**Background**
We lease refurbished deposition chambers to chip plants and keep exchange units for them. We need a levelling wafer lift: a powered unit under the chamber that raises the heater pedestal and tilts it parallel to the showerhead. Technicians swap units quickly and put them down on any bench.

**Goals**
- Lift 150 mm in 1 second or less, with 3° of tilt in any direction at every height.
- Carry a 5.4 kg pedestal against a 480 N upward vacuum pull, and hold it when power fails.
- Return to a set tilt within 0.05°.
- Know its position after a power cut without a homing move.
- Last 5 million full lift cycles.
- Stand on a bench without resting on plugs or pipes.
- Offer places for plants' own travel sensors.

**Constraints**
- 400 a year. A premium product: reliability comes before price.
- At most 12 kg. Lowered, it fits a space 430 mm across and 500 mm high, loose leads apart.
- It works outside the vacuum, in dry cleanroom air.
- Pedestal stem: 48 mm diameter, 60 mm engagement, six M4 screws on a 56 mm circle, and a 36 mm clear passage below for wires.
- The stem brings heat down. Cooling water comes at 4 bar through flexible hoses at the front, with 3/8 inch compression fittings.
- Technicians reach the stem from left and right; keep those sides open.
- Our setting gauge rests on three flat points at 68 mm radius, 14 mm above the stem's seat and at most 140° apart. They must survive a 50 N side knock.
- The chamber builder makes the mounts to suit the lift's holes. The mounts can give 0.5 mm sideways.
- The cabinet supplies 100 V motor power, 240 W in all, and 24 V.

**Design reasoning**

**The vacuum pulls harder than the pedestal weighs**

The pedestal weighs 53 N and the vacuum pulls up with 480 N, so the load reverses whenever the chamber is pumped down. I size the drives for the full 480 N and take no credit for the weights. The drives must also hold that load without power, and play in the load path would show as lost level.

**Three legs do both the lifting and the levelling**

One lifting column with a tilt table on top is the obvious alternative. The wire passage occupies the centre, so the column must stand beside it. At 143 mm from the axis, 480 N puts 69 N m on its guide, and the tilt table adds more joints and height.

Three upright slides round the pedestal lift when they move equally and tilt when they do not. Each carries one ball joint, 108 mm from the centre. Levelling then needs no extra mechanism.

The rear arm stands 132° from each front arm, and the front arms are 96° apart with the water tubes between them. Equal spacing would load the legs evenly at 160 N. The chosen angles widen each side opening by 14 mm at the screw axes, but the rear leg takes 40% of a central load, or 192 N (the program's level lift takes 195 N). At 3° of tilt the hub's top moves 5 mm sideways, which raises this to 206 N. That is the working load for every leg.

Tilting shortens the plan distance between the rear joint and a front one by up to 197 × (1 − cos 3°) = 0.27 mm. The chamber's mounts can give that.

**Lead, motor and brake**

The slides are bought, assembled and greased: a 50 mm wide, 250 mm long steel U-rail with a preloaded guide and an 8 mm ball screw. Grinding our own raceways for 1,200 slides a year makes no sense.

An 80 W motor gives 0.255 N m. With a 6 mm lead and 90% efficiency the thrust is 0.255 × 6,283 × 0.9 / 6 = 240 N, against 206 N. A 10 mm lead would give only 144 N. A 2 mm lead would run at 100 mm/s at 3,000 rpm and need 1.5 s for the lift. The 6 mm lead runs at 300 mm/s. Peak torque of 0.86 N m gives 811 N, and I check the structure at that load.

The 24 V brake is rated at about 0.32 N m, which holds 0.32 × 6,283 / 6 = 335 N. A 17-bit absolute encoder with a battery-backed turn count removes the homing move.

The joint stands 35 mm off the screw, so the guide carries a moment: 7.2 N m working and 28 N m at peak, against a static rating of 84 N m.

**A ball joint that comes apart sideways**

Each arm holds a PTFE-lined spherical bearing, 10 × 22 × 12 mm. A 10 mm pin clamps its ball against a boss on a single cheek of the joint block. A second cheek would support the pin at both ends but would need bores in line across a gap. With the single cheek, 811 N × 6 mm at peak over a section modulus of 98 mm³ bends the pin to 50 MPa at the boss. Tightening to 10 N m adds a pull of about 90 MPa at the 8.4 mm thread relief; the combined stress and fatigue there are to be worked out before release. The single cheek also lets the leg slide off along the pin.

The pin's 27 mm flange is wider than the 22 mm bearing, so the arm stays captive if the bearing fails.

**Standing on a bench**

Free of the chamber, the legs would fold. The joint block's pocket therefore stops the arm at 27.5° of splay, which puts the feet about 240 mm from the centre and the lower tube end about 160 mm above the bench. In the other direction it stops 5° past upright. From about 8° the encoder plug would touch the bench before the motor's end cover.

**Cooling the stem through its hub**

The hub holds the stem and conducts its heat to water running round its lower end. The channel is cut in a collar round the hub, 5 mm high and 6 mm deep, with a dam between inlet and outlet. O-rings of equal diameter above and below it seal on the hub, so the water does not push the hub up or down.

Two 3/8 inch tubes lead forward and down, 20 mm apart. A compression nut is about 20 mm across its corners, so I end one tube 24 mm above the other.

**Making 400 sets a year**

Carrier, collar, joint blocks and eye retainers are milled from 6061-T6, and the hub is turned from it. Castings would still need machining on nearly every working face. The carrier's bending stress is low: at the rod hole in an arm, where about 9 mm of width remains, 811 N × 40 mm gives about 28 MPa, against a yield of about 275 MPa.

Pins and gauge rods are 303 stainless, which machines easily. The tubes and their flange are 304 because they are welded. The sensor rails are 6063 extrusion, about 317 m a year, sawn and drilled. A 3 mm dowel also stands on each arm, outboard of the joint.

**Leads that never flex**

Motors stay with the fixed rails, so none of their leads moves in service. Power, brake and encoder leads leave each motor through angled plugs; the power and brake leads run up to a tie on the rail's back. Power and brake share one connector; the encoder lead has its own and passes the battery holder. Two of the rail's six mounting holes carry tie mounts, and four remain for the chamber's mount. The water hoses and the pedestal's own wires follow the carrier.

**Assembly and exchange**

Each slide receives its sensor rail, coupling, motor, joint block and tie mounts. The carrier receives bearings, collar, hub, rods and the welded tubes. Each leg then slides over its arm, the pin goes in with thread locker, and the leads are plugged and tied. A leg is exchanged by unplugging its leads and taking out one pin and its mount screws. A cap closes the short tube for transport; the long tube has none and needs one too.

**Check against the brief**

- Lift and tilt: met. The stroke is 165.1 mm; keeping 108 × sin 3° = 5.65 mm free at each end leaves 153.8 mm.
- Time: met. At 300 mm/s, 150 mm takes 0.5 s plus acceleration, which needs only 0.6 m/s² to stay within 1 s.
- Load: met on rated thrust, 240 N against 206 N. The 34 N left must cover seal and guide friction, so running current is to be tested.
- Holding: 335 N against 206 N, to be tested with the delivered brakes.
- Tilt within 0.05°: to be tested. The slides repeat within 0.005 mm, but the lined joints and the chamber's mounts add to that.
- Position after a power cut: met while the battery is good.
- Life: to be tested. Five million cycles are 1,500 km. The screw's fixed bearing is the weakest: (1,400 / 206)³ million turns × 6 mm = 1,880 km, on a rating to be confirmed at order. The bearing's preload isn't in this sum, and 16 N more would use up the margin, so the life must be recalculated with it before the order.
- Mass: three legs of about 2.75 kg and 1.85 kg for the carrier group give about 10.1 kg; I allow 10.5 kg, to be weighed.
- Space: met, 376 mm across the cable ties and 437 mm high.
- Bench: met by the joint stops.
- Stem, passage, hose and gauge interfaces: met. The rods end 14 mm above the hub, and their largest spacing is 132°. A 50 N knock stresses them to about 105 MPa; 303 yields at 190 MPa or more.
- Side access: the openings are wider than with equal spacing, paid for by the rear leg's load.
- Sensors: met for the places, with one rail on each leg; one of its end screws comes out while a sensor is slid in. The joint block still needs holes for a flag to trip the sensors.
- Mounts: met for tilt, 0.27 mm against 0.5 mm. Rail misalignment and the carrier's growth with heat must fit in the rest, to be settled with the chamber builder.
- Supply: the voltages are met. At full load and speed the shafts take 480 N × 0.3 m/s / 0.9 = 160 W of the 240 W; motor losses and starting peaks are to be tested.
- Water at 4 bar: to be leak tested. Cooling performance is also to be tested.
- Cleanroom air: the greased screws lie open in their rails. That keeps them easy to inspect but may shed particles. This stays open: a rail cover or a low-dust grease must be chosen, then tested.
- Cost: not costed.

design.py (build123d, millimetres) builds the pieces and their assembly, and ends with product, the parts list, where each made piece names the folder of its shop programs. Part 1 of 2:

FILE: design.py
"""Three-leg levelling wafer lift: three bought ball-screw slides carry a cooled hub on spherical joints.

A leg's frame: Z up the screw from the rail's lower end, Y toward the carrier, X across.
The carrier's frame: origin on the hub axis in the plane of the joints, the rear arm along +X.
"""
from math import asin, cos, degrees, hypot, radians, sin, sqrt, tan

from build123d import *


# Layout
JOINT_RADIUS = 108
ARM_ANGLES = (132, -132, 0)  # the two arms beside the tubes stand closer than a third of a turn
HEADING = 132
LEAN = 27.5  # off the chamber, the legs splay until the joint blocks rest on the arm ends
OVERSWING, SIDE_TILT = 5, 5  # past upright; from 8 degrees on, a leg would be set down on its encoder plug

# Metric threads by diameter
PITCH = {2: 0.4, 2.5: 0.45, 3: 0.5, 4: 0.7, 5: 0.8}
TAP_DRILL = {2.5: 2.05, 3: 2.5, 4: 3.3, 5: 4.2}
CLEARANCE = {2: 2.4, 2.5: 2.9, 3: 3.4, 4: 4.5, 5: 5.5}
COUNTERBORE = {4: 7.5, 5: 9.5}
LEAD_IN = 0.3
FIT = 0.02  # play of a located seat, taken off the shaft
SLIP, PILOT_ROOM, REAM_STOCK = 0.1, 0.5, 0.2

# Slide: a catalogue U-rail actuator of size 26 (THK KR2606A type), bought assembled, aligned and greased, with its motor flange on.
# Guide 7.2 kN dynamic, 12 kN and 84 N m static; screw 1.9 kN dynamic; fixed bearings 1.7 kN static; it repeats within 0.005
# The motor's peak of 811 N, 35 off the screw, is 28 N m: a third of what the guide bears.

# The slide's rail
RAIL_W, RAIL_L, RAIL_BACK, RAIL_TOP, RAIL_BEVEL = 50, 250, -16, 6, 2
RELIEF_W, RELIEF_DEPTH = 10, 0.4
CHANNEL_W, CHANNEL_FLOOR, CHANNEL_R = 33, -9.5, 2.3
MOUNT_X, MOUNT_FIRST, MOUNT_PITCH, MOUNT_SINK = 12.5, 45, 80, 4
MOUNT_ZS = [MOUNT_FIRST + i * MOUNT_PITCH for i in range(3)]
MOUNT_HOLES = [(s * MOUNT_X, z) for z in MOUNT_ZS for s in (-1, 1)]
TIE_HOLES = [(MOUNT_X, z) for z in MOUNT_ZS[1:]]  # these two carry the tie mounts; the other four take the chamber's flexure
END_HOLES = [(s * 21, y) for s in (-1, 1) for y in (2.5, -8.5)]
END_THREAD = 7
RAIL_DOWELS, RAIL_DOWEL_OUT = [(-8, -12.75), (8, -12.75)], 4  # they centre both bearing seats on the guide

# The slide's ball circuits, one on each side
BALL_D, BALL_X, BALL_Y, BALL_PITCH, ROW_BALLS, TURN_BALL_ANGLE = 3, 16.25, -3, 3.4, 14, 52
RETURN_X, RETURN_D = 10.75, 3.3
TURN_X, TURN_R = (BALL_X + RETURN_X) / 2, (BALL_X - RETURN_X) / 2
RACES, RETURNS = [[(s * x, BALL_Y) for s in (-1, 1)] for x in (BALL_X, RETURN_X)]
ARCH_R, PRELOAD = 0.52 * BALL_D, 0.004  # pointed arches; the balls are selected this much oversize
RUN_IN_L, RUN_IN = 2.5, 0.15
KEEPER_D, KEEPER_GROOVE, KEEPER_HOOK = 0.4, 0.8, 4  # a wire keeps each loaded row in the block
KEEPER_X = BALL_X + (BALL_D + KEEPER_D + SLIP) / 2

# The slide's guide block, which is also the ball nut, and its ends
BLOCK_W, BLOCK_L, BLOCK_BOTTOM, BLOCK_TOP, BLOCK_BEVEL = 32, 47, -9, 10, 2
BLOCK_RELIEF_W, BLOCK_RELIEF = 14, 0.5
BLOCK_HOLES = [(x, z) for x in (-12.5, 12.5) for z in (-15, 15)]
BLOCK_THREAD = 7.5
CAP_T, CAP_BORE, CAP_THREAD, CAP_PEG_D, CAP_PEG_L = 6, 8.6, 6, 2, 2
CAP_HOLES, CAP_PEGS = [(-8.5, 6), (8.5, 6)], [(-6.5, -6.5), (6.5, -6.5)]
GREASE_AT, GREASE_WAY, NIPPLE_AF, NIPPLE_L, NIPPLE_THREAD = (0, 7), 1, 4.5, 5.5, 3
SCRAPER_T = 0.9
CARRIAGE_END = BLOCK_L / 2 + CAP_T + SCRAPER_T

# The slide's ball screw and its bearings
SCREW_D, LEAD, TRACK_R, TRACK_DEPTH = 8, 6, 0.9, 0.75
JOURNAL_D, STUB_D, STUB_END = 6, 5, -33
FIXED_D, FIXED_RING, FIXED_W, FIXED_SEAT = 15, 8.9, 10, 8.5  # a preloaded double-row angular contact bearing
FAR_D, FAR_BORE, FAR_RING, FAR_W, FAR_GAP, FAR_SEAT = 11, 5, 6.9, 5, 1, 9
CLIP_GROOVE, CLIP_D, CLIP_T = 4, 9, 0.7  # DIN 6799
SHOULDER_Z = FIXED_W - FIXED_SEAT
CLIP_Z = RAIL_L + FAR_GAP + FAR_W
END_FLOAT, SCREW_SOCKET = 1.5, 2.5  # room beyond the screw's tip, and the key that holds it while the lock nut is tightened
SCREW_TIP = RAIL_L + FAR_SEAT - END_FLOAT
SPACER_D, SPACER_L = 8.5, 2.5
LOCK_AF, LOCK_L, LOCK_BEVEL = 12, 6, 0.7
LOCK_Z = -FIXED_SEAT - SPACER_L - LOCK_L
COUPLING_D, COUPLING_L, COUPLING_Z = 19, 28, -52

# The slide's coupling housing, retainer, motor adapter and end plate; its sensor rail
HOUSING_L, HOUSING_TOP, HOUSING_STEP, HOUSING_WALL = 59, 22.5, 20.5, 10
WAIST_X, RECESS_TOP, RECESS_CORNER, WINDOW_R = 13, 12, 0.5, 2
WINDOW_W, WINDOW_L, WINDOW_TOP, WINDOW_FLOOR = 29, 39, -12, 1  # it bares both clamp screws of the coupling
SLOT_W, SLOT_L, CAVITY_D, SHOULDER_BORE, PILOT_D, PILOT_L = 10, 36, 21, 12.5, 24, 2
COVER_HOLE_X, SIDE_HOLE_Y, SIDE_THREAD = 11, -3, 5
RETAINER_W, RETAINER_H, RETAINER_T, RETAINER_BORE, RETAINER_R = 26, 18, 7, 11, 2
RETAINER_GAP = 0.3  # over the housing, so that the screws clamp the outer ring
RETAINER_HOLES = [(x, y) for x in (-9.5, 9.5) for y in (-6, 6)]
RETAINER_THREAD = 5.5
DAMPER_D, DAMPER_L, DAMPER_SINK = 8, 7, 2
DAMPERS = [(-11.5, -1.5), (11.5, -1.5)]
ADAPTER_W, ADAPTER_T, ADAPTER_BEVEL = 49, 10, 4
PLATE_T, PLATE_FLANGE, PLATE_BOSS_W, PLATE_TOP = 10, 6, 35, 10
SENSOR_W, SENSOR_H, SENSOR_BASE, SENSOR_WALL, SENSOR_SLOT, SENSOR_OVER = 9, 4.5, 1.5, 1.1, 5, 3
SENSOR_ZS = (-HOUSING_WALL / 2, RAIL_L + PLATE_FLANGE / 2)

# Servo motor, standard 40 mm flange: pilot 30, bolt circle 46, shaft 8 x 25
MOTOR_W, MOTOR_BEVEL, MOTOR_GROOVE_R = 40, 2.5, 4
MOTOR_PILOT_D, MOTOR_PILOT_L, MOTOR_PCD, SHAFT_D, SHAFT_L = 30, 2.5, 46, 8, 25
FLANGE_END, STATOR_END, BRAKE_END, COVER_RIM, MOTOR_L, COVER_D, FOOT_R = 5.5, 50, 92, 98, 108, 37, 1
MOTOR_BORE, MOTOR_BEARING_D, MOTOR_BEARING_W = 32, 19, 6
MAGNET_D, MAGNET_SPAN, COIL_SPAN, BRAKE_DISC, CODE_DISC, BOARD_AT = 18, (13, 43), (57, 74), (27, 2.5), (24, 90), 97
CORNER_NOTCH, NOTCH_DEPTH, TIE_BOLT_AT, COVER_SCREW_AT, CASE_SCREW_L = 7, 3, 16.5, 15, 6  # at the two corners that have no groove
MOTOR_Z = -HOUSING_L - ADAPTER_T
TIE_BOLTS = [(s * TIE_BOLT_AT, s * TIE_BOLT_AT, NOTCH_DEPTH - BRAKE_END) for s in (-1, 1)]
COVER_SCREWS = [(s * COVER_SCREW_AT, s * COVER_SCREW_AT, -COVER_RIM) for s in (-1, 1)]
MOTOR_HOLES = [(s * MOTOR_PCD / sqrt(8), -s * MOTOR_PCD / sqrt(8)) for s in (-1, 1)]
SOCKET_PAD, SOCKET, PLUG_H, PLUG_FOOT, PLUG_AXIS, GLAND_L = 3.5, (7, 5, 2.5), 12.5, 2.5, 7.5, 7
POWER_PLUG, SIGNAL_PLUG = (15, 16), (12, 13)  # width, length
POWER_AT, BRAKE_AT, ENCODER_AT = (-8.5, -36), (2, -66), (10, -99)  # across and along the motor

# Joint block, about the joint's centre
JOINT_Y, NOSE_R, JOINT_BLOCK_FOOT, JOINT_BLOCK_HEAD = 35, 9.5, -60, 0.5
CHEEK_OUT, CHEEK_IN, JOINT_BLOCK_SIDE = -24, -10, 17.5
TOE_Y, KNEE_Z, NECK_Y, TOE_R, KNEE_R, NECK_R = -8.5, -28, -19, 5, 8, 9
POCKET_Y, POCKET_Z, POCKET_R = -18, -22, 12
BOSS_D = 17  # the pin clamps the bearing's ball against this boss of the cheek
JOINT_BASE, JOINT_SEAT, CARRIAGE_DROP = BLOCK_TOP - JOINT_Y, -21, 30
SIGHT_D, SIGHT_DEPTH, SIGHT_AT = 3, 3, (JOINT_BLOCK_SIDE, -17, BLOCK_HOLES[0][1] - CARRIAGE_DROP)  # a hole in the side, at the head of the lower screw
ARROW_Y, ARROW_TAIL, ARROW_TIP, ARROW_BARB, ARROW_W, ARROW_DEPTH = -15.5, -30, -11, (7, 3.5), 0.8, 0.3
POST_AF, POST_L, POST_STUD, POST_THREAD, POST_AT = 9.5, 19.5, 5, 6.5, (-19, -19)
JOINT_Z = POST_L - JOINT_BLOCK_FOOT
CARRIAGE_Z = JOINT_Z - CARRIAGE_DROP
STROKE = RAIL_L - (DAMPER_L - DAMPER_SINK) - CARRIAGE_END - CARRIAGE_Z

# Spherical joint: bearing 10 x 22 x 12
PIN_D, EYE_D, EYE_W, EYE_BALL_D, EYE_BALL_W, EYE_LIP_D = 10, 22, 7, 18, 12, 19.5
PIN_PITCH, PIN_SEAT, PIN_RELIEF, PIN_COLLAR_D = 1, 2, (8.4, 1.6), 13  # tightened to 10 N m
BOSS_FACE = -EYE_BALL_W / 2
PIN_FLANGE_D, PIN_FLANGE_AT, PIN_FLANGE_T, PIN_HEAD_AF, PIN_HEAD_H = 27, 10.5, 2, 11, 5
EYE_RECESS_D, EYE_RECESS, EYE_PLATE_R, EYE_PLATE_T, EYE_EAR_R, EYE_THREAD = 26, 1, 14, 2, 4, 7
EYE_HOLES = [(15.5, -9.5), (15.5, 9.5)]  # inboard of the joint's centre, one below and one above it

# Carrier
BODY_R, CARRIER_TOP, CARRIER_BOTTOM, CARRIER_FRONT, WEB_R = 63, 15.5, -12.5, -57, 20
ARM_T, ARM_END, ARM_TOP_R, ARM_BOTTOM_R, ARM_STEP = 12, 16.5, 6, 14, 75
STOP_LAND = 3  # the flats on which joint block and arm meet at both ends of the swing
RECESS_R, RECESS_Z, NOTCH_W, HUB_FOOT, PASSAGE_D = 39, 7.5, 64, 4.5, 36
COLLAR_BOLT_R, COLLAR_BOLT_ANGLES, BOLT_SEAT, BOLT_NOTCH_W = 55, (48, -48, 132, -132), -1.5, 10
HUB_BOLT_R, HUB_BOLT_SEAT, HUB_THREAD = 23.5, -8.5, 9
ROD_AF, ROD_R, ROD_H, ROD_BEVEL = 7.938, 68, 95, 0.5  # 5/16 inch hexagon bar
ROD_SEAT_D, ROD_SINK, ROD_THREAD = 9.3, 8, 9
DOWEL_D, DOWEL_L, DOWEL_SINK, DOWEL_DRILLED, DOWEL_R = 3, 10, 4, 4.7, JOINT_RADIUS + 8

# Collar, hub and tubes
COLLAR_T, COLLAR_FRONT, COLLAR_FACE_W = 10, -61, 62
COLLAR_TOP = CARRIER_TOP + COLLAR_T
COLLAR_FOOT, COLLAR_SPIGOT_R, COLLAR_BOSS_W, COLLAR_BOSS_R = 9.5, 38, 52, 9
WATER_Z, WATER_D, WATER_DEPTH, WATER_END_R, DAM_ANGLE = 17, 5, 6, 12.5, 33
PORT_D, PORT_DEPTH = 4.5, 34
HUB_D, HUB_TOP, HUB_SPIGOT_D, HUB_GAP = 64, 96.5, 56, 0.2
STEM_D, STEM_DEPTH, STEM_BOLT_R, STEM_BOLTS = 48, 60, 28, 6
CORD, SEAL_DEPTH, SEAL_W, SEAL_ZS, PORT_SEAL_D = 1.5, 1.15, 2, (12, 22), 6
FLANGE_W, FLANGE_H, FLANGE_T, FLANGE_R, FLANGE_BOLT_Y = 50, 14, 9.5, 1, 20.5
FLANGE_BORE, FLANGE_SOCKET, FLANGE_THREAD = 9.6, 8, 8
WELD_LIP_D, WELD_LIP_H = 13, 1.2  # the torch melts these lips into the beads round the tubes
TUBE_D, TUBE_WALL, TUBE_Y, TUBE_BEND, TUBE_X = 9.525, 1.6, 10, 14.5, -91  # 3/8 inch tube for compression fittings
TUBE_START = COLLAR_FRONT - FLANGE_T + FLANGE_SOCKET
LONG_TUBE_END, SHORT_TUBE_END = -60, -36
TUBE_CAP_D, TUBE_CAP_L, TUBE_CAP_END, TUBE_CAP_R = 11.5, 22, 3, 5

# Harness
POWER_D, SIGNAL_D, WIRE_D = 6, 5, 1.5
LARGE_CONNECTOR, SMALL_CONNECTOR, BATTERY = (25, 64), (22, 50), (20, 55)  # across, long
CLAMP_BORE, CLAMP_DEPTH = 11.5, 22
CLAMP_BAR, CLAMP_AT = 7, 0.085  # the strain clamp's thickness, and its place as a share of the connector's length
TIE_MOUNT_W, TIE_MOUNT_BASE, TIE_MOUNT_H, TIE_DROP, TIE_W, TIE_T, TIE_R, TIE_AT = 10, 2, 6, 10, 2.5, 1, 9, 15
WASHER_D, WASHER_T = {3: 5.7, 4: 7}, {3: 0.7, 4: 1}  # captive spring washers

UP = (Align.CENTER, Align.CENTER, Align.MIN)
DOWN = (Align.CENTER, Align.CENTER, Align.MAX)


def polar(radius, angle):
    return radius * cos(radians(angle)), radius * sin(radians(angle))


def symmetric(half):
    """A whole outline from its +X half."""
    return [*half, *[(-x, y) for x, y in reversed(half)]]


def facing(normal, points):
    """Places on a face whose outward normal is given."""
    return Locations(*[Plane(point, z_dir=normal) for point in points])


def sink(d, depth):
    Cylinder(d / 2, depth, align=DOWN, mode=Mode.SUBTRACT)


def drilled_depth(size, thread):
    return thread + 2 * PITCH[size]


def tapped(size, thread):
    sink(size, thread)
    sink(TAP_DRILL[size], drilled_depth(size, thread))


def seat(d, depth):
    """A bore with its lead-in."""
    sink(d, depth)
    Cone(d / 2 - LEAD_IN, d / 2 + LEAD_IN, 2 * LEAD_IN, align=DOWN, mode=Mode.SUBTRACT)


def turned(profile, mode=Mode.ADD):
    """Revolves (radius, z) points about Z."""
    with BuildSketch(Plane.XZ) as section:
        Polygon(*profile, align=None)
    revolve(section.sketch, Axis.Z, mode=mode)


def bevelled_ring(bore, outside, length, bevel=LEAD_IN):
    return [(bore / 2, 0), (outside / 2 - bevel, 0), (outside / 2, bevel), (outside / 2, length - bevel), (outside / 2 - bevel, length), (bore / 2, length)]


def make_ring(bore, outside, length):
    with BuildPart() as ring:
        Cylinder(outside / 2, length, align=UP)
        Hole(bore / 2)
    return ring.part


def hex_ends(af, length, bevel):
    """The turned chamfers of a hexagon's corners, (radius, z)."""
    face, corner = af / 2 - 0.1, 0.6 * af
    return [(face, 0), (corner, bevel), (corner, length - bevel), (face, length)]


# ---- Bought: slide


def raceways():
    """Each flank is an arc that meets the balls at 45 degrees."""
    with BuildSketch() as arch:
        Circle(BALL_D)
        for angle in range(45, 360, 90):
            with Locations(polar(ARCH_R - (BALL_D - PRELOAD) / 2, angle)):
                Circle(ARCH_R, mode=Mode.INTERSECT)
    with BuildSketch() as races:
        with Locations(*RACES):
            add(arch.sketch)
    return races.sketch


def make_rail():
    with BuildPart() as rail:
        with BuildSketch() as section:
            Polygon(*symmetric([(RELIEF_W / 2, RAIL_BACK + RELIEF_DEPTH), (RELIEF_W / 2, RAIL_BACK), (RAIL_W / 2 - RAIL_BEVEL, RAIL_BACK), (RAIL_W / 2, RAIL_BACK + RAIL_BEVEL),
                                (RAIL_W / 2, RAIL_TOP), (CHANNEL_W / 2, RAIL_TOP), (CHANNEL_W / 2, CHANNEL_FLOOR)]), align=None)
            fillet(section.vertices().filter_by_position(Axis.Y, CHANNEL_FLOOR - FIT, CHANNEL_FLOOR + FIT), CHANNEL_R)
            add(raceways(), mode=Mode.SUBTRACT)
            with Locations((0, BALL_Y)):
                Rectangle(2 * KEEPER_X + KEEPER_GROOVE, KEEPER_GROOVE, mode=Mode.SUBTRACT)
        extrude(amount=RAIL_L)
        with facing((0, 1, 0), [(x, RAIL_TOP, z) for x, z in MOUNT_HOLES]):
            sink(CLEARANCE[4], RAIL_TOP - RAIL_BACK)
            sink(COUNTERBORE[4], RAIL_TOP - CHANNEL_FLOOR + MOUNT_SINK)
        for way, z in ((-1, 0), (1, RAIL_L)):
            with facing((0, 0, way), [(x, y, z) for x, y in END_HOLES]):
                tapped(3, END_THREAD)
            with facing((0, 0, way), [(x, y, z) for x, y in RAIL_DOWELS]):
                sink(DOWEL_D, DOWEL_L - RAIL_DOWEL_OUT)
    return rail.part


def block_outline(top):
    """The section of the guide block, its caps and scrapers."""
    return symmetric([(BLOCK_W / 2 - BLOCK_BEVEL, BLOCK_BOTTOM), (BLOCK_W / 2, BLOCK_BOTTOM + BLOCK_BEVEL), (BLOCK_W / 2, top)])


def make_guide_block():
    with BuildPart() as block:
        with BuildSketch():
            Polygon(*block_outline(BLOCK_TOP), align=None)
            with Locations((0, BLOCK_TOP)):
                Rectangle(BLOCK_RELIEF_W, 2 * BLOCK_RELIEF, mode=Mode.SUBTRACT)
            add(raceways(), mode=Mode.SUBTRACT)
            with Locations(*RETURNS):
                Circle(RETURN_D / 2, mode=Mode.SUBTRACT)
            Circle((SCREW_D + SLIP) / 2, mode=Mode.SUBTRACT)  # the nut's track and balls lie in this bore
        extrude(amount=BLOCK_L / 2, both=True)
        with facing((0, 1, 0), [(x, BLOCK_TOP, z) for x, z in BLOCK_HOLES]):
            tapped(4, BLOCK_THREAD)
        for way in (-1, 1):
            end = lambda places: facing((0, 0, way), [(x, y, way * BLOCK_L / 2) for x, y in places])
            with end(CAP_HOLES):
                tapped(2.5, CAP_THREAD)
            with end(CAP_PEGS):
                sink(CAP_PEG_D, CAP_PEG_L + PILOT_ROOM)
            with end(RACES):
                Cone(BALL_D / 2 - FIT, BALL_D / 2 + RUN_IN, RUN_IN_L, align=DOWN, mode=Mode.SUBTRACT)
    return block.part


def make_return_cap():
    """Its tongues scoop the balls out of the rail into two closed U-turns; grooves lead the grease to these and to the screw."""
    with BuildPart() as cap:
        with BuildSketch():
            Polygon(*block_outline(BLOCK_TOP - BLOCK_RELIEF), align=None)
            with Locations(*RACES):
                Circle(BALL_D / 2 - SLIP)
            Circle(CAP_BORE / 2, mode=Mode.SUBTRACT)
            with Locations(*CAP_HOLES):
                Circle(CLEARANCE[2.5] / 2, mode=Mode.SUBTRACT)
            with Locations(GREASE_AT):
                Circle(3 / 2, mode=Mode.SUBTRACT)
        extrude(amount=CAP_T)
        with facing((0, 1, 0), [(s * TURN_X, BALL_Y, 0) for s in (-1, 1)]):
            Torus(TURN_R, RETURN_D / 2, mode=Mode.SUBTRACT)
        with BuildSketch():
            for goal in (*RETURNS, (0, 0)):
                SlotCenterPoint((Vector(GREASE_AT) + Vector(goal)) / 2, goal, GREASE_WAY)
        extrude(amount=GREASE_WAY, mode=Mode.SUBTRACT)
        with Locations(*[(x, y, CAP_T) for x, y in RACES]):
            Box(2 * KEEPER_HOOK, KEEPER_D, KEEPER_D, align=DOWN, mode=Mode.SUBTRACT)
        with Locations(*CAP_PEGS):
            Cylinder(CAP_PEG_D / 2, CAP_PEG_L, align=DOWN)
    return cap.part


def make_ball_keeper():
    end = BLOCK_L / 2 + CAP_T - KEEPER_D / 2
    with BuildPart() as keeper:
        with BuildLine():
            FilletPolyline((-KEEPER_HOOK, 0, -end), (0, 0, -end), (0, 0, end), (-KEEPER_HOOK, 0, end), radius=KEEPER_D)
        with BuildSketch(Plane((-KEEPER_HOOK, 0, -end), z_dir=(1, 0, 0))):
            Circle(KEEPER_D / 2)
        sweep()
    return keeper.part


def make_scraper():
    """A rubber end seal on a steel core; its lips wipe the raceways and the screw."""
    with BuildPart() as scraper:
        with BuildSketch():
            Polygon(*block_outline(BLOCK_TOP - BLOCK_RELIEF), align=None)
            add(raceways())
            Circle(SCREW_D / 2, mode=Mode.SUBTRACT)
            with Locations(*CAP_HOLES, GREASE_AT):
                Circle(3 / 2, mode=Mode.SUBTRACT)
        extrude(amount=SCRAPER_T)
    return scraper.part


def make_grease_nipple():
    ball = NIPPLE_AF / 2 - 0.25
    with BuildPart() as nipple:
        with BuildSketch():
            RegularPolygon(NIPPLE_AF / 2, 6, major_radius=False)
        extrude(amount=NIPPLE_L - 2 * ball)
        with Locations((0, 0, -NIPPLE_THREAD)):
            Cylinder(3 / 2, NIPPLE_THREAD + NIPPLE_L - ball, align=UP)
        with Locations((0, 0, NIPPLE_L - ball)):
            Sphere(ball)
        Hole(GREASE_WAY / 2)
    return nipple.part


def side_recess():
    """Seen from the side, (y, z): it bares the heads of the screws at both ends of the housing."""
    with BuildSketch() as recess:
        with Locations((RECESS_TOP, -HOUSING_L / 2)):
            RectangleRounded(RECESS_TOP - RAIL_BACK + 2 * RECESS_CORNER, HOUSING_L - 2 * HOUSING_WALL, RECESS_CORNER, align=(Align.MAX, Align.CENTER))
    return recess.sketch


def window(width, length):
    """Seen from the front, (x, z)."""
    with BuildSketch() as opening:
        with Locations((0, WINDOW_TOP - length / 2)):
            RectangleRounded(width, length, WINDOW_R)
    return opening.sketch


def make_housing():
    with BuildPart() as housing:
        with BuildSketch(Plane.YZ):
            Polygon((RAIL_BACK, 0), (RAIL_BACK, -HOUSING_L), (HOUSING_TOP, -HOUSING_L), (HOUSING_TOP, -HOUSING_WALL), (HOUSING_STEP, -HOUSING_WALL), (HOUSING_STEP, 0), align=None)
        extrude(amount=RAIL_W / 2, both=True)
        chamfer(housing.edges().filter_by(Axis.Z).group_by(Axis.Y)[0], RAIL_BEVEL)
        for way in (-1, 1):
            extrude(Plane.YZ.offset(way * WAIST_X) * side_recess(), RAIL_W, dir=(way, 0, 0), mode=Mode.SUBTRACT)
            with facing((way, 0, 0), [(way * RAIL_W / 2, SIDE_HOLE_Y, SENSOR_ZS[0])]):
                tapped(2.5, SIDE_THREAD)
        extrude(Plane.XZ.offset(-WINDOW_FLOOR) * window(WINDOW_W, WINDOW_L), HOUSING_TOP, dir=(0, 1, 0), mode=Mode.SUBTRACT)
        extrude(Plane.XZ * window(SLOT_W, SLOT_L), HOUSING_TOP, dir=(0, -1, 0), mode=Mode.SUBTRACT)
        with facing((0, 0, -1), [(0, 0, -HOUSING_L)]):
            sink(CAVITY_D, HOUSING_L - HOUSING_WALL)
            seat(PILOT_D, PILOT_L + PILOT_ROOM)
        seat(FIXED_D, FIXED_SEAT)
        Hole(SHOULDER_BORE / 2)
        with Locations(*END_HOLES):
            Hole(CLEARANCE[3] / 2)
        with Locations(*RETAINER_HOLES):
            tapped(3, RETAINER_THREAD)
        with Locations(*RAIL_DOWELS):
            sink(DOWEL_D, RAIL_DOWEL_OUT + PILOT_ROOM)
        with facing((0, 1, 0), [(s * COVER_HOLE_X, HOUSING_STEP, SENSOR_ZS[0]) for s in (-1, 1)]):
            tapped(2.5, SIDE_THREAD)
    return housing.part


def make_bearing_retainer():
    with BuildPart() as retainer:
        with BuildSketch():
            RectangleRounded(RETAINER_W, RETAINER_H, RETAINER_R)
            Circle(RETAINER_BORE / 2, mode=Mode.SUBTRACT)
            with Locations(*RETAINER_HOLES):
                Circle(CLEARANCE[3] / 2, mode=Mode.SUBTRACT)
        extrude(amount=RETAINER_T)
        Cylinder(FIXED_D / 2 + SLIP, SHOULDER_Z - RETAINER_GAP, align=UP, mode=Mode.SUBTRACT)
    return retainer.part


def make_damper():
    with BuildPart() as damper:
        Cylinder(DAMPER_D / 2 - FIT, DAMPER_L, align=UP)
        fillet(damper.edges().sort_by(Axis.Z)[-1], 1)
    return damper.part


def make_bearing_spacer():
    with BuildPart() as spacer:
        turned(bevelled_ring(JOURNAL_D + SLIP, SPACER_D, SPACER_L))
    return spacer.part


def make_lock_nut():
    with BuildPart() as nut:
        with BuildSketch():
            RegularPolygon(LOCK_AF / 2, 6, major_radius=False)
        extrude(amount=LOCK_L)
        turned([(JOURNAL_D / 2, 0), *hex_ends(LOCK_AF, LOCK_L, LOCK_BEVEL), (JOURNAL_D / 2, LOCK_L)], Mode.INTERSECT)
        with facing((0, 1, 0), [(0, LOCK_AF / 2, LOCK_L / 2)]):
            sink(3, LOCK_AF / 2)
    return nut.part


def bevelled_square(width, height, bevel):
    with BuildSketch() as square:
        Rectangle(width, height)
        chamfer(square.vertices(), bevel)
    return square.sketch


def make_motor_adapter():
    with BuildPart() as adapter:
        extrude(bevelled_square(ADAPTER_W, MOTOR_W, ADAPTER_BEVEL), ADAPTER_T)
        with Locations((0, 0, ADAPTER_T)):
            Cylinder((PILOT_D - FIT) / 2, PILOT_L, align=UP)
        chamfer(adapter.faces().sort_by(Axis.Z)[-1].edges(), LEAD_IN)
        Hole(CAVITY_D / 2)
        with facing((0, 0, -1), [(0, 0, 0)]):
            seat(MOTOR_PILOT_D, MOTOR_PILOT_L + PILOT_ROOM)
        with Locations(*END_HOLES):
            Hole(3 / 2)
        with Locations(*MOTOR_HOLES):
            Hole(4 / 2)
    return adapter.part


def end_plate_outline():
    with BuildSketch() as outline:
        Polygon(*symmetric([(RAIL_W / 2 - RAIL_BEVEL, RAIL_BACK), (RAIL_W / 2, RAIL_BACK + RAIL_BEVEL), (RAIL_W / 2, RAIL_TOP), (RAIL_W / 2 - (PLATE_TOP - RAIL_TOP), PLATE_TOP)]), align=None)
    return outline.sketch


def make_end_plate():
    with BuildPart() as plate:
        extrude(end_plate_outline(), PLATE_T, dir=(0, 0, 1))
        with Locations((RAIL_W / 2, 0, PLATE_FLANGE), (-RAIL_W / 2, 0, PLATE_FLANGE)):
            Box(RAIL_W - PLATE_BOSS_W, RAIL_W, PLATE_T, align=UP, mode=Mode.SUBTRACT)
        with facing((0, 0, -1), [(0, 0, 0)]):
            seat(FAR_D, FAR_SEAT)
        with facing((0, 0, -1), [(x, y, 0) for x, y in DAMPERS]):
            sink(DAMPER_D, DAMPER_SINK)
        with Locations(*END_HOLES):
            Hole(CLEARANCE[3] / 2)
        with facing((0, 0, -1), [(x, y, 0) for x, y in RAIL_DOWELS]):
            sink(DOWEL_D, RAIL_DOWEL_OUT + PILOT_ROOM)
        for way in (-1, 1):
            with facing((way, 0, 0), [(way * RAIL_W / 2, SIDE_HOLE_Y, PLATE_FLANGE / 2)]):
                tapped(2.5, SIDE_THREAD)
    return plate.part


# ---- Sensor rail


def sensor_section():
    inside, lip = SENSOR_W / 2 - SENSOR_WALL, SENSOR_H - SENSOR_WALL
    return symmetric([(SENSOR_W / 2, 0), (SENSOR_W / 2, SENSOR_H), (SENSOR_SLOT / 2, SENSOR_H), (SENSOR_SLOT / 2, lip), (inside, lip), (inside, SENSOR_BASE)])


def make_sensor_rail():
    with BuildPart() as rail:
        with BuildSketch(Plane.XY.offset(SENSOR_ZS[0] - SENSOR_OVER)):
            Polygon(*sensor_section(), align=None)
        extrude(amount=SENSOR_ZS[1] - SENSOR_ZS[0] + 2 * SENSOR_OVER)
        with facing((0, 1, 0), [(0, SENSOR_BASE, z) for z in SENSOR_ZS]):
            sink(CLEARANCE[2.5], SENSOR_BASE)
    return rail.part


# ---- Joint


def joint_block_profile():
    """Seen along the pin, (y, z)."""
    reach = hypot(NECK_Y, JOINT_BLOCK_HEAD)
    tangent = 90 - degrees(asin(JOINT_BLOCK_HEAD / reach)) + degrees(asin(NOSE_R / reach))
    with BuildSketch() as profile:
        with BuildLine():
            Polyline(polar(NOSE_R, tangent), (NECK_Y, JOINT_BLOCK_HEAD), (JOINT_BASE, JOINT_BLOCK_HEAD), (JOINT_BASE, JOINT_BLOCK_FOOT), (TOE_Y, JOINT_BLOCK_FOOT), (NOSE_R, KNEE_Z), (NOSE_R, 0))
            CenterArc((0, 0), NOSE_R, 0, tangent)
        make_face()
        for y, z, radius in ((TOE_Y, JOINT_BLOCK_FOOT, TOE_R), (NOSE_R, KNEE_Z, KNEE_R), (NECK_Y, JOINT_BLOCK_HEAD, NECK_R)):
            fillet(profile.vertices().sort_by_distance((y, z, 0))[0], radius)
    return profile.sketch


def arm_pocket():
    """The room for the arm's eye. Splayed, the arm's end rests on its slanted edge; past upright, the arm's underside meets the land at the mouth of its floor."""
    stop_z = (-POCKET_Y * cos(radians(LEAN)) - ARM_END) / sin(radians(LEAN))
    edge = 2 * NOSE_R
    land = [(y, -(CARRIER_TOP + y * sin(radians(OVERSWING))) / cos(radians(OVERSWING))) for y in (NOSE_R - STOP_LAND, edge)]
    with BuildSketch() as pocket:
        Polygon(*land, (edge, edge), (POCKET_Y - (edge - stop_z) * tan(radians(LEAN)), edge), (POCKET_Y, stop_z), (POCKET_Y, POCKET_Z), align=None)
        fillet(pocket.vertices().sort_by_distance((POCKET_Y, POCKET_Z, 0))[0], POCKET_R)
    return pocket.sketch


def arrow_strokes():
    back, wide = ARROW_BARB
    return [((ARROW_Y + side * wide, ARROW_TIP - back if side else ARROW_TAIL), (ARROW_Y, ARROW_TIP)) for side in (0, -1, 1)]


def make_joint_block():
    with BuildPart() as block:
        extrude(Plane.YZ.offset(CHEEK_OUT) * joint_block_profile(), JOINT_BLOCK_SIDE - CHEEK_OUT, dir=(1, 0, 0))
        extrude(Plane.YZ.offset(CHEEK_IN) * arm_pocket(), JOINT_BLOCK_SIDE - CHEEK_IN, dir=(1, 0, 0), mode=Mode.SUBTRACT)
        with facing((1, 0, 0), [(BOSS_FACE, 0, 0)]):
            Cylinder(BOSS_D / 2, BOSS_FACE - CHEEK_IN, align=DOWN)
            seat(PIN_D, BOSS_FACE - CHEEK_IN + PIN_SEAT)
        with facing((-1, 0, 0), [(CHEEK_OUT, 0, 0)]):
            seat(PIN_D, CHEEK_IN - PIN_SEAT - CHEEK_OUT)
        with facing((0, 1, 0), [(x, NOSE_R, z - CARRIAGE_DROP) for x, z in BLOCK_HOLES]):
            sink(CLEARANCE[4], NOSE_R - JOINT_BASE)
            sink(COUNTERBORE[4], NOSE_R - JOINT_SEAT)
        with facing((1, 0, 0), [SIGHT_AT]):
            sink(SIGHT_D, SIGHT_DEPTH)
        with facing((0, 0, -1), [(*POST_AT, JOINT_BLOCK_FOOT)]):
            tapped(4, POST_THREAD)
        with BuildSketch(Plane.YZ.offset(CHEEK_OUT)):
            for tail, tip in arrow_strokes():
                SlotCenterPoint((Vector(tail) + Vector(tip)) / 2, tip, ARROW_W)
        extrude(amount=ARROW_DEPTH, mode=Mode.SUBTRACT)
    return block.part


def joint_pin_profile():
    """From the tip, threaded M10 x 1, to the rim of the flange, (radius, z)."""
    shank_end, shank = CHEEK_IN - PIN_SEAT + PIN_PITCH / 2, (PIN_D - FIT) / 2
    relief_r, relief_end = PIN_RELIEF[0] / 2, shank_end - PIN_RELIEF[1]
    return [(shank - 0.6, CHEEK_OUT), (shank, CHEEK_OUT + 0.6), (shank, relief_end), (relief_r, relief_end), (relief_r, shank_end),
            (shank, shank_end), (shank, EYE_BALL_W / 2), (PIN_COLLAR_D / 2, EYE_BALL_W / 2), (PIN_COLLAR_D / 2, PIN_FLANGE_AT),
            (PIN_FLANGE_D / 2 - LEAD_IN, PIN_FLANGE_AT), (PIN_FLANGE_D / 2, PIN_FLANGE_AT + LEAD_IN), (PIN_FLANGE_D / 2, PIN_FLANGE_AT + PIN_FLANGE_T)]


def make_joint_pin():
    with BuildPart() as pin:
        turned([(0, CHEEK_OUT), *joint_pin_profile(), (0, PIN_FLANGE_AT + PIN_FLANGE_T)])
        with BuildSketch(Plane.XY.offset(PIN_FLANGE_AT + PIN_FLANGE_T)):
            RegularPolygon(PIN_HEAD_AF / 2, 6, major_radius=False)
        extrude(amount=PIN_HEAD_H)
    return pin.part


def rounded_hull(*discs):
    """The outline round (centre, radius) discs that are given anticlockwise."""
    discs = [(Vector(centre), radius) for centre, radius in discs]
    sides = []
    for (a, ra), (b, rb) in zip(discs, discs[1:] + discs[:1]):
        out = (b - a).normalized().rotate(Axis.Z, degrees(asin((ra - rb) / (b - a).length)) - 90)
        sides.append((a + out * ra, b + out * rb))
    with BuildSketch() as hull:
        with BuildLine():
            for (a, b), (c, _) in zip(sides, sides[1:] + sides[:1]):
                Line(a, b)
                TangentArc(b, c, tangent=b - a)
        make_face()
    return hull.sketch


def eye_plate():
    return rounded_hull(((0, 0), EYE_PLATE_R), *[(at, EYE_EAR_R) for at in EYE_HOLES])


def make_eye_retainer():
    with BuildPart() as retainer:
        extrude(eye_plate(), EYE_PLATE_T, dir=(0, 0, 1))
        Cylinder((EYE_D - SLIP) / 2, (ARM_T - EYE_W) / 2, align=DOWN)
        chamfer(retainer.faces().sort_by(Axis.Z)[0].edges(), LEAD_IN)
        Hole(EYE_LIP_D / 2)
        with Locations(*EYE_HOLES):
            Hole(CLEARANCE[3] / 2)
    return retainer.part


# ---- Carrier


def carrier_outline():
    """Each arm ends in a crown about its joint, so that it can turn on its stop; the eye's profile cuts the land on it."""
    side = polar(JOINT_RADIUS, ARM_ANGLES[0])[1] * CARRIER_FRONT / polar(JOINT_RADIUS, ARM_ANGLES[0])[0]
    with BuildSketch() as arm:
        with Locations((JOINT_RADIUS, 0)):
            Circle(hypot(ARM_END, STOP_LAND / 2))
        Rectangle(JOINT_RADIUS, ARM_T, align=(Align.MIN, Align.CENTER))
        Rectangle(4 * JOINT_RADIUS, ARM_T, mode=Mode.INTERSECT)
    with BuildSketch() as outline:
        Circle(BODY_R)
        Polygon((0, 0), (CARRIER_FRONT, side), (CARRIER_FRONT, -side), align=None)
        with Locations((CARRIER_FRONT, 0)):
            Rectangle(BODY_R, 2 * BODY_R, align=(Align.MAX, Align.CENTER), mode=Mode.SUBTRACT)
        for angle in ARM_ANGLES:
            add(arm.sketch, rotation=angle)
        fillet([v for v in outline.vertices() if BODY_R - 1 < hypot(v.X, v.Y) < JOINT_RADIUS - ARM_END], WEB_R)
    return outline.sketch


def arm_end_profile():
    """Seen along the pin, about the joint's centre, (outward, up)."""
    with BuildSketch() as profile:
        Polygon((-ARM_END, -CARRIER_TOP), (ARM_END, -CARRIER_TOP), (ARM_END, CARRIER_TOP), (-ARM_END, CARRIER_TOP), align=None)
        fillet(profile.vertices().sort_by_distance((ARM_END, CARRIER_TOP, 0))[0], ARM_TOP_R)
        fillet(profile.vertices().sort_by_distance((ARM_END, -CARRIER_TOP, 0))[0], ARM_BOTTOM_R)
    return profile.sketch


def keyhole(radius, width, front):
    with BuildSketch() as outline:
        Circle(radius)
        Rectangle(-front, width, align=(Align.MAX, Align.CENTER))
    return outline.sketch


COLLAR_BOLTS = [polar(COLLAR_BOLT_R, angle) for angle in COLLAR_BOLT_ANGLES]
HUB_BOLTS = [polar(HUB_BOLT_R, 45 + 90 * i) for i in range(4)]
STEM_HOLES = [polar(STEM_BOLT_R, 360 * i / STEM_BOLTS) for i in range(STEM_BOLTS)]
RODS = [polar(ROD_R, angle) for angle in ARM_ANGLES]
DOWELS = [polar(DOWEL_R, angle) for angle in ARM_ANGLES]


def eye(angle):
    """The frame of an arm's joint: X along the pin toward its head, Y inboard, Z up."""
    return Rot(0, 0, angle) * Pos(JOINT_RADIUS, 0, 0) * Rot(0, 0, 90)


def make_carrier():
    with BuildSketch() as corners:
        Rectangle(2 * ARM_END, 4 * ARM_END, align=(Align.MIN, Align.CENTER))
        add(arm_end_profile(), mode=Mode.SUBTRACT)
    with BuildPart() as carrier:
        extrude(carrier_outline(), CARRIER_TOP, both=True)
        turned([(0, -CARRIER_TOP), (ARM_STEP + CARRIER_TOP + CARRIER_BOTTOM, -CARRIER_TOP), (ARM_STEP, CARRIER_BOTTOM), (0, CARRIER_BOTTOM)], Mode.SUBTRACT)
        extrude(Plane.XY.offset(RECESS_Z) * keyhole(RECESS_R, NOTCH_W, COLLAR_FRONT), CARRIER_TOP, dir=(0, 0, 1), mode=Mode.SUBTRACT)
        with Locations((0, 0, RECESS_Z)):
            seat(HUB_SPIGOT_D, RECESS_Z - HUB_FOOT)
            Hole(PASSAGE_D / 2)
        for size, places, level in ((5, COLLAR_BOLTS + RODS, BOLT_SEAT), (4, HUB_BOLTS, HUB_BOLT_SEAT)):
            with Locations(*[(x, y, level) for x, y in places]):
                Hole(CLEARANCE[size] / 2)
                sink(COUNTERBORE[size], CARRIER_TOP)
        with BuildSketch(Plane.XY.offset(BOLT_SEAT)):
            for angle in COLLAR_BOLT_ANGLES[:2]:
                SlotCenterPoint(polar(BODY_R, angle), polar(COLLAR_BOLT_R, angle), BOLT_NOTCH_W)
        extrude(amount=-CARRIER_TOP, mode=Mode.SUBTRACT)
        with Locations(*[(x, y, CARRIER_TOP) for x, y in RODS]):
            sink(ROD_SEAT_D, ROD_SINK)
        with Locations(*[(x, y, CARRIER_TOP) for x, y in DOWELS]):
            sink(DOWEL_D - FIT, DOWEL_SINK)
            sink(DOWEL_D - REAM_STOCK, DOWEL_DRILLED)
        for angle in ARM_ANGLES:
            extrude(Rot(0, 0, angle) * Pos(JOINT_RADIUS, 0, 0) * (Plane.XZ * corners.sketch), ARM_T, both=True, mode=Mode.SUBTRACT)
            with Locations(eye(angle)):
                with facing((1, 0, 0), [(ARM_T / 2, 0, 0)]):
                    seat(EYE_D - FIT, (ARM_T + EYE_W) / 2)
                    sink(EYE_LIP_D, ARM_T)
                with facing((-1, 0, 0), [(-ARM_T / 2, 0, 0)]):
                    sink(EYE_RECESS_D, EYE_RECESS)
                with facing((1, 0, 0), [(ARM_T / 2, y, z) for y, z in EYE_HOLES]):
                    tapped(3, EYE_THREAD)
    return carrier.part


def collar_outline():
    with BuildSketch() as outline:
        add(rounded_hull(((0, 0), BODY_R), *[((COLLAR_FRONT + 1, s * (COLLAR_FACE_W / 2 - 1)), 1) for s in (1, -1)]))
    return outline.sketch


def collar_spigot():
    with BuildSketch() as spigot:
        add(keyhole(COLLAR_SPIGOT_R, COLLAR_BOSS_W, COLLAR_FRONT))
        fillet([v for v in spigot.vertices() if COLLAR_FRONT + 1 < v.X < 0], COLLAR_BOSS_R)
    return spigot.sketch


def water_way():
    """A channel round the hub, with a dam between the two ports."""
    middle = HUB_SPIGOT_D / 2 + WATER_DEPTH - WATER_END_R
    with BuildSketch() as channel:
        SlotArc(Edge.make_circle(middle, start_angle=DAM_ANGLE - 180, end_angle=0), 2 * WATER_END_R)
        mirror(about=Plane.XZ)
    return channel.sketch


def make_collar():
    with BuildPart() as collar:
        extrude(Plane.XY.offset(CARRIER_TOP) * collar_outline(), COLLAR_T, dir=(0, 0, 1))
        extrude(Plane.XY.offset(COLLAR_FOOT) * collar_spigot(), CARRIER_TOP - COLLAR_FOOT, dir=(0, 0, 1))
        with Locations((0, 0, COLLAR_TOP)):
            seat(HUB_SPIGOT_D, COLLAR_TOP)
        extrude(Plane.XY.offset(WATER_Z) * water_way(), WATER_D / 2, both=True, mode=Mode.SUBTRACT)
        with Locations(*[(0, 0, z) for z in SEAL_ZS]):
            Cylinder(HUB_SPIGOT_D / 2 + SEAL_DEPTH, SEAL_W, mode=Mode.SUBTRACT)
        with facing((-1, 0, 0), [(COLLAR_FRONT, s * TUBE_Y, WATER_Z) for s in (-1, 1)]):
            sink(PORT_D, PORT_DEPTH)
            sink(PORT_SEAL_D + 2 * CORD, SEAL_DEPTH)
        with facing((-1, 0, 0), [(COLLAR_FRONT, s * FLANGE_BOLT_Y, WATER_Z) for s in (-1, 1)]):
            tapped(3, FLANGE_THREAD)
        with Locations(*COLLAR_BOLTS):
            Hole(5 / 2)
    return collar.part


def hub_profile():
    """The outside from the foot, whose 30 degree nose opens the O-rings, to the top, (radius, z)."""
    spigot, shoulder = HUB_SPIGOT_D / 2 - FIT, COLLAR_TOP + HUB_GAP
    return [(spigot - 0.8, HUB_FOOT), (spigot, HUB_FOOT + 1.4), (spigot, shoulder), (HUB_D / 2, shoulder), (HUB_D / 2, HUB_TOP - LEAD_IN), (HUB_D / 2 - LEAD_IN, HUB_TOP)]


def make_hub():
    with BuildPart() as hub:
        turned([(PASSAGE_D / 2, HUB_FOOT), *hub_profile(), (PASSAGE_D / 2, HUB_TOP)])
        with Locations((0, 0, HUB_TOP)):
            seat(STEM_D, STEM_DEPTH)
        with Locations(*[(x, y, HUB_TOP) for x, y in STEM_HOLES]):
            tapped(4, HUB_THREAD)
        with facing((0, 0, -1), [(x, y, HUB_FOOT) for x, y in HUB_BOLTS]):
            tapped(4, HUB_THREAD)
    return hub.part


def make_rod():
    with BuildPart() as rod:
        with BuildSketch():
            RegularPolygon(ROD_AF / 2, 6, major_radius=False)
        extrude(amount=ROD_H + ROD_SINK)
        turned([(0, 0), *hex_ends(ROD_AF, ROD_H + ROD_SINK, ROD_BEVEL), (0, ROD_H + ROD_SINK)], Mode.INTERSECT)
        with facing((0, 0, -1), [(0, 0, 0)]):
            tapped(5, ROD_THREAD)
    return rod.part


def make_tube_flange():
    with BuildPart() as flange:
        with BuildSketch():
            RectangleRounded(FLANGE_W, FLANGE_H, FLANGE_R)
        extrude(amount=FLANGE_T)
        with Locations((TUBE_Y, 0, FLANGE_T + WELD_LIP_H), (-TUBE_Y, 0, FLANGE_T + WELD_LIP_H)):
            Cone(WELD_LIP_D / 2, WELD_LIP_D / 2 - WELD_LIP_H, WELD_LIP_H, align=DOWN)
            Hole(WATER_D / 2)
            sink(FLANGE_BORE, FLANGE_SOCKET + WELD_LIP_H)
        with Locations((FLANGE_BOLT_Y, 0), (-FLANGE_BOLT_Y, 0)):
            Hole(CLEARANCE[3] / 2)
    return flange.part


def make_tube(end):
    with BuildPart() as tube:
        with BuildLine():
            FilletPolyline((0, 0, 0), (TUBE_X - TUBE_START, 0, 0), (TUBE_X - TUBE_START, 0, end - WATER_Z), radius=TUBE_BEND)
        with BuildSketch(Plane.YZ):
            Circle(TUBE_D / 2)
            Circle(TUBE_D / 2 - TUBE_WALL, mode=Mode.SUBTRACT)
        sweep()
        chamfer([face.outer_wire().edge() for face in tube.faces().filter_by(GeomType.PLANE)], LEAD_IN)
    return tube.part


def make_long_tube():
    return make_tube(LONG_TUBE_END)


def make_short_tube():
    return make_tube(SHORT_TUBE_END)


# ---- Bought: fasteners and bearings


def hex_socket(af, depth):
    with BuildPart() as socket:
        with BuildSketch():
            RegularPolygon(af / 2, 6, major_radius=False)
        extrude(amount=-depth)
    return socket.part


def shank_profile(d, length):
    return [(0, -length), (0.38 * d, -length), (d / 2, 0.12 * d - length), (d / 2, 0)]


def make_cap_screw(d, length):
    head, key = {2: (3.8, 1.5), 2.5: (4.5, 2), 3: (5.5, 2.5), 4: (7, 3), 5: (8.5, 4)}[d]
    with BuildPart() as screw:
        turned([*shank_profile(d, length), (head / 2, 0), (head / 2, 0.9 * d), (head / 2 - 0.1 * d, d), (0, d)])
        with Locations((0, 0, d)):
            add(hex_socket(key, 0.55 * d), mode=Mode.SUBTRACT)
    return screw.part


def make_washer_screw(d, length):
    """A cap screw with a captive spring washer, whose underside is the origin."""
    with BuildPart() as screw:
        with Locations((0, 0, WASHER_T[d])):
            add(make_cap_screw(d, length))
        turned(bevelled_ring(0, WASHER_D[d], WASHER_T[d], 0.2))
    return screw.part


def make_nut():
    af, height = 7, 3.2
    with BuildPart() as nut:
        with BuildSketch():
            RegularPolygon(af / 2, 6, major_radius=False)
        extrude(amount=height)
        turned([(4 / 2, 0), *hex_ends(af, height, 0.45), (4 / 2, height)], Mode.INTERSECT)
    return nut.part


def make_button_screw(d, length):
    head, height, key = {2.5: (4.7, 1.4, 1.5), 3: (5.7, 1.65, 2)}[d]
    with BuildPart() as screw:
        turned([*shank_profile(d, length), (head / 2, 0), (head / 2, 0.15 * height), (0.42 * head, 0.6 * height), (0.25 * head, height), (0, height)])
        with Locations((0, 0, height)):
            add(hex_socket(key, 0.6 * height), mode=Mode.SUBTRACT)
    return screw.part


def make_set_screw(d, length):
    with BuildPart() as screw:
        turned([*shank_profile(d, length), (0, 0)])
        add(hex_socket(d / 2, d / 2), mode=Mode.SUBTRACT)
    return screw.part


def make_dowel():
    with BuildPart() as dowel:
        turned(bevelled_ring(0, DOWEL_D, DOWEL_L))
    return dowel.part


def make_clip():
    with BuildPart() as clip:
        with BuildSketch():
            Circle(CLIP_D / 2)
            Circle(CLIP_GROOVE / 2, mode=Mode.SUBTRACT)
            Rectangle(CLIP_D, 0.85 * CLIP_GROOVE, align=(Align.MIN, Align.CENTER), mode=Mode.SUBTRACT)
        extrude(amount=CLIP_T)
    return clip.part


def make_stop_post():
    with BuildPart() as post:
        with BuildSketch():
            RegularPolygon(POST_AF / 2, 6, major_radius=False)
        extrude(amount=POST_L)
        turned(bevelled_ring(0, 1.16 * POST_AF, POST_L, 0.75), Mode.INTERSECT)
        Cylinder(4 / 2, POST_STUD, align=DOWN)
    return post.part


def make_ball():
    with BuildPart() as ball:
        Sphere(BALL_D / 2)
    return ball.part


def make_o_ring(bore):
    with BuildPart() as ring:
        Torus((bore + CORD) / 2, CORD / 2)
    return ring.part


def make_outer_ring(ring, outside, width):
    with BuildPart() as outer:
        turned(bevelled_ring(ring + 0.1, outside, width))
    return outer.part


def make_joint_ball():
    with BuildPart() as ball:
        Sphere(EYE_BALL_D / 2)
        Cylinder(EYE_BALL_D, EYE_BALL_W, mode=Mode.INTERSECT)
        Hole(PIN_D / 2)
    return ball.part


def make_joint_race():
    with BuildPart() as race:
        Cylinder(EYE_D / 2, EYE_W)
        Sphere(EYE_BALL_D / 2 + FIT, mode=Mode.SUBTRACT)
    return race.part

# ---- Bought: ball screw, coupling and motor


def make_ball_screw():
    r, stub, far, end = SCREW_D / 2, STUB_D / 2, FAR_BORE / 2, RAIL_L + FAR_GAP
    centre = r + TRACK_R - TRACK_DEPTH
    with BuildPart() as turn:
        with BuildSketch(Plane.XZ):
            with Locations((centre, 0)):
                Circle(TRACK_R)
        sweep(path=Edge.make_helix(LEAD, LEAD, centre), is_frenet=True)
    with BuildPart() as screw:
        turned([(0, STUB_END), (stub - LEAD_IN, STUB_END), (stub, STUB_END + LEAD_IN), (stub, LOCK_Z - 1), (JOURNAL_D / 2, LOCK_Z - 1), (JOURNAL_D / 2, SHOULDER_Z), (r, SHOULDER_Z),
                (r, end - 1), (FAR_RING / 2 - 0.2, end - 1), (FAR_RING / 2 - 0.2, end), (far, end), (far, CLIP_Z), (CLIP_GROOVE / 2, CLIP_Z),
                (CLIP_GROOVE / 2, CLIP_Z + CLIP_T + 0.05), (far, CLIP_Z + CLIP_T + 0.05), (far, SCREW_TIP), (0, SCREW_TIP)])
        with Locations((0, 0, SCREW_TIP)):
            add(hex_socket(SCREW_SOCKET, SCREW_SOCKET), mode=Mode.SUBTRACT)
        with Locations(*[Pos(0, 0, z) * Rot(0, 0, 90) for z in range(LEAD, RAIL_L - LEAD, LEAD)]):
            add(turn.part, mode=Mode.SUBTRACT)
    return screw.part


def make_coupling():
    with BuildPart() as coupling:
        turned(bevelled_ring(STUB_D, COUPLING_D, COUPLING_L, 0.5))
        Cylinder(SHAFT_D / 2, COUPLING_L - 9, align=UP, mode=Mode.SUBTRACT)
        with Locations(*[Pos(0, 0, COUPLING_L / 2 + 2 * i) * Rot(0, 0, 90 * i) * Pos(0, 2, 0) for i in range(-2, 3)]):
            Box(COUPLING_D, COUPLING_D - 2, 0.6, mode=Mode.SUBTRACT)
        for z in (4, COUPLING_L - 4):
            with Locations((COUPLING_D / 2, 0, z)):
                Box(COUPLING_D, 0.8, 8, mode=Mode.SUBTRACT)
            with facing((0, 1, 0), [(6.3, COUPLING_D / 2, z)]):
                sink(4.8, 7)
            with Locations(Plane((6.3, 2.5, z), z_dir=(0, 1, 0))):
                add(make_cap_screw(2.5, 8))
    return coupling.part


def motor_section():
    with BuildSketch() as section:
        add(bevelled_square(MOTOR_W, MOTOR_W, MOTOR_BEVEL))
        with Locations(*[(x + MOTOR_GROOVE_R * x / abs(x), y + MOTOR_GROOVE_R * y / abs(y)) for x, y in MOTOR_HOLES]):
            RectangleRounded(4 * MOTOR_GROOVE_R, 4 * MOTOR_GROOVE_R, MOTOR_GROOVE_R, mode=Mode.SUBTRACT)
    return section.sketch


def plug_place(at):
    """On a socket of the motor's back: Y the way of the lead, Z outward."""
    return Pos(at[0], -MOTOR_W / 2 - SOCKET_PAD, at[1]) * Rot(90, 0, 0)


def plug_screws(size):
    return [(s * (size[0] / 2 + 2.1), 0) for s in (-1, 1)]


def add_socket(at, size):
    with Locations(plug_place(at)):
        Box(size[0] + 8.5, size[1] - 1, SOCKET_PAD + 0.2, align=DOWN)
        Box(*SOCKET, align=DOWN, mode=Mode.SUBTRACT)
        with Locations(*plug_screws(size)):
            sink(2, SOCKET_PAD)


def make_motor_flange():
    with BuildPart() as flange:
        extrude(bevelled_square(MOTOR_W, MOTOR_W, MOTOR_BEVEL), -FLANGE_END)
        Cylinder((MOTOR_PILOT_D - FIT) / 2, MOTOR_PILOT_L, align=UP)
        Hole(SHAFT_D / 2 + 0.5)
        with Locations((0, 0, MOTOR_BEARING_W - FLANGE_END)):
            sink(MOTOR_BEARING_D, MOTOR_BEARING_W)
        with Locations(*MOTOR_HOLES):
            Hole(CLEARANCE[4] / 2)
    return flange.part


def make_motor_frame():
    with BuildPart() as frame:
        extrude(Plane.XY.offset(-FLANGE_END) * motor_section(), STATOR_END - FLANGE_END, dir=(0, 0, -1))
        Hole(MOTOR_BORE / 2)
        add_socket(POWER_AT, POWER_PLUG)
    return frame.part


def make_motor_stator():
    top, bottom = MAGNET_SPAN
    air, back = MAGNET_D / 2 + 0.4, MOTOR_BORE / 2
    with BuildPart() as stator:
        turned([(air, -top), (air + 1, 5 - top), (back - 2, 5 - top), (back, -top), (back, -bottom), (back - 2, -5 - bottom), (air + 1, -5 - bottom), (air, -bottom)])
    return stator.part


def make_brake_housing():
    with BuildPart() as housing:
        extrude(Plane.XY.offset(-STATOR_END) * motor_section(), BRAKE_END - STATOR_END, dir=(0, 0, -1))
        Hole(SHAFT_D / 2 + 0.5)
        for d, top, depth in ((MOTOR_BEARING_D, STATOR_END, MOTOR_BEARING_W), (MOTOR_BORE, COIL_SPAN[0], BRAKE_END)):
            with Locations((0, 0, -top)):
                sink(d, depth)
        with Locations(*TIE_BOLTS):
            Box(CORNER_NOTCH, CORNER_NOTCH, NOTCH_DEPTH, align=DOWN, mode=Mode.SUBTRACT)
        with facing((0, 0, -1), TIE_BOLTS):
            sink(2, CASE_SCREW_L)
        add_socket(BRAKE_AT, SIGNAL_PLUG)
    return housing.part


def make_motor_brake():
    """Coil, armature and end plate round the rotor's friction disc."""
    top, bottom = COIL_SPAN
    bore, rim, slot = SHAFT_D / 2 + 2, BRAKE_DISC[0] / 2 + 0.5, bottom + BRAKE_DISC[1] + 0.4
    with BuildPart() as brake:
        turned([(bore, -top), (MOTOR_BORE / 2, -top), (MOTOR_BORE / 2, -slot - 3), (bore, -slot - 3), (bore, -slot), (rim, -slot), (rim, -bottom), (bore, -bottom)])
    return brake.part


def make_encoder_cover():
    with BuildPart() as cover:
        extrude(Plane.XY.offset(-BRAKE_END) * motor_section(), COVER_RIM - BRAKE_END, dir=(0, 0, -1))
        with Locations((0, 0, -BRAKE_END)):
            Cylinder(COVER_D / 2, MOTOR_L - BRAKE_END, align=DOWN)
        fillet(cover.faces().sort_by(Axis.Z)[0].edges(), FOOT_R)
        with Locations((ENCODER_AT[0] / 2, -MOTOR_W / 2, ENCODER_AT[1])):
            Box(SIGNAL_PLUG[0], MOTOR_W / 4, SIGNAL_PLUG[1] - 1, align=(Align.CENTER, Align.MIN, Align.CENTER))
        add_socket(ENCODER_AT, SIGNAL_PLUG)
        with Locations((0, 0, -BRAKE_END)):
            sink(MOTOR_BORE, MOTOR_L - BRAKE_END - 2)
        with facing((0, 0, -1), COVER_SCREWS):
            sink(2, CASE_SCREW_L)
    return cover.part


def make_encoder_board():
    with BuildPart() as board:
        Cylinder(MOTOR_BORE / 2, 1.6, align=DOWN)
        with Locations((9, 0)):
            Box(6, 8, 4, align=UP)  # optical head
        with Locations((0, 0, -1.6)):
            Box(10, 10, 1.5, align=DOWN)  # serial encoder chip
    return board.part


def make_motor_rotor():
    with BuildPart() as rotor:
        with Locations((0, 0, SHAFT_L)):
            Cylinder(SHAFT_D / 2, SHAFT_L + CODE_DISC[1], align=DOWN)
        chamfer(rotor.faces().sort_by(Axis.Z)[-1].edges(), LEAD_IN)
        for d, top, length in ((MAGNET_D, MAGNET_SPAN[0], MAGNET_SPAN[1] - MAGNET_SPAN[0]), (BRAKE_DISC[0], COIL_SPAN[1] + 0.2, BRAKE_DISC[1]), (*CODE_DISC, 1)):
            with Locations((0, 0, -top)):
                Cylinder(d / 2, length, align=DOWN)
    return rotor.part


# ---- Bought: harness


def make_plug(size):
    width, length = size
    with BuildPart() as plug:
        Box(width, length, PLUG_H, align=UP)
        fillet(plug.edges().filter_by_position(Axis.Z, 1, PLUG_H), 2)
        with BuildSketch():
            RectangleRounded(width + 8.5, length - 1, 2)
            with Locations(*plug_screws(size)):
                Circle(CLEARANCE[2] / 2, mode=Mode.SUBTRACT)
        extrude(amount=PLUG_FOOT)
        Box(SOCKET[0] - 0.2, SOCKET[1] - 0.2, SOCKET[2] - 0.2, align=DOWN)
        with facing((0, 1, 0), [(0, length / 2, PLUG_AXIS)]):
            Cylinder(4.5, 4)
        with BuildSketch(Plane((0, length / 2 + 2, PLUG_AXIS), z_dir=(0, 1, 0))):
            RegularPolygon(6.2, 8)
        extrude(amount=GLAND_L - 2)
        chamfer(plug.faces().sort_by(Axis.Y)[-1].edges(), 1)
    return plug.part


def clamp_screws(size):
    """The seats of the two screws of a connector's strain clamp."""
    return [Plane((s * (size[0] / 2 - 1.5), -CLAMP_BAR / 2, CLAMP_AT * size[1]), z_dir=(0, -1, 0)).location for s in (-1, 1)]


def make_connector(size, pins):
    """A circular plastic receptacle with its strain clamp; the lead enters at the origin."""
    r, length = size[0] / 2, size[1]
    stations = [(r - 3, 0), (r - 1, 0.02), (r - 1, 0.15), (r - 3, 0.15), (r - 3, 0.17), (r - 1.5, 0.18), (r, 0.42), (r, 0.6), (r - 1.2, 0.6), (r - 1.2, 0.78), (r + 1.5, 0.78),
                (r + 1.5, 0.82), (r - 2, 0.82), (r - 2, 0.92), (r - 1, 0.93), (r - 1, 0.96), (r - 2, 0.97), (r - 2, 1), (r - 3.5, 1), (r - 3.5, 0.8)]
    with BuildPart() as connector:
        turned([(0, 0), *[(radius, share * length) for radius, share in stations], (0, 0.8 * length)])
        with Locations((0, 0, 0.51 * length)):
            with PolarLocations(r, 6):
                Box(2, 5, 0.18 * length)
        with Locations((0, 0, CLAMP_AT * length)):
            Box(2 * r + 2, CLAMP_BAR, 0.1 * length)
        with Locations(*clamp_screws(size)):
            Cylinder(2.4, r, align=UP, mode=Mode.SUBTRACT)
            sink(2.5, r)
        Cylinder(CLAMP_BORE / 2, CLAMP_DEPTH, align=UP, mode=Mode.SUBTRACT)
        with Locations((0, 0, 0.8 * length)):
            with PolarLocations(4, pins):
                Cylinder(0.8, 0.13 * length, align=UP)
    return connector.part
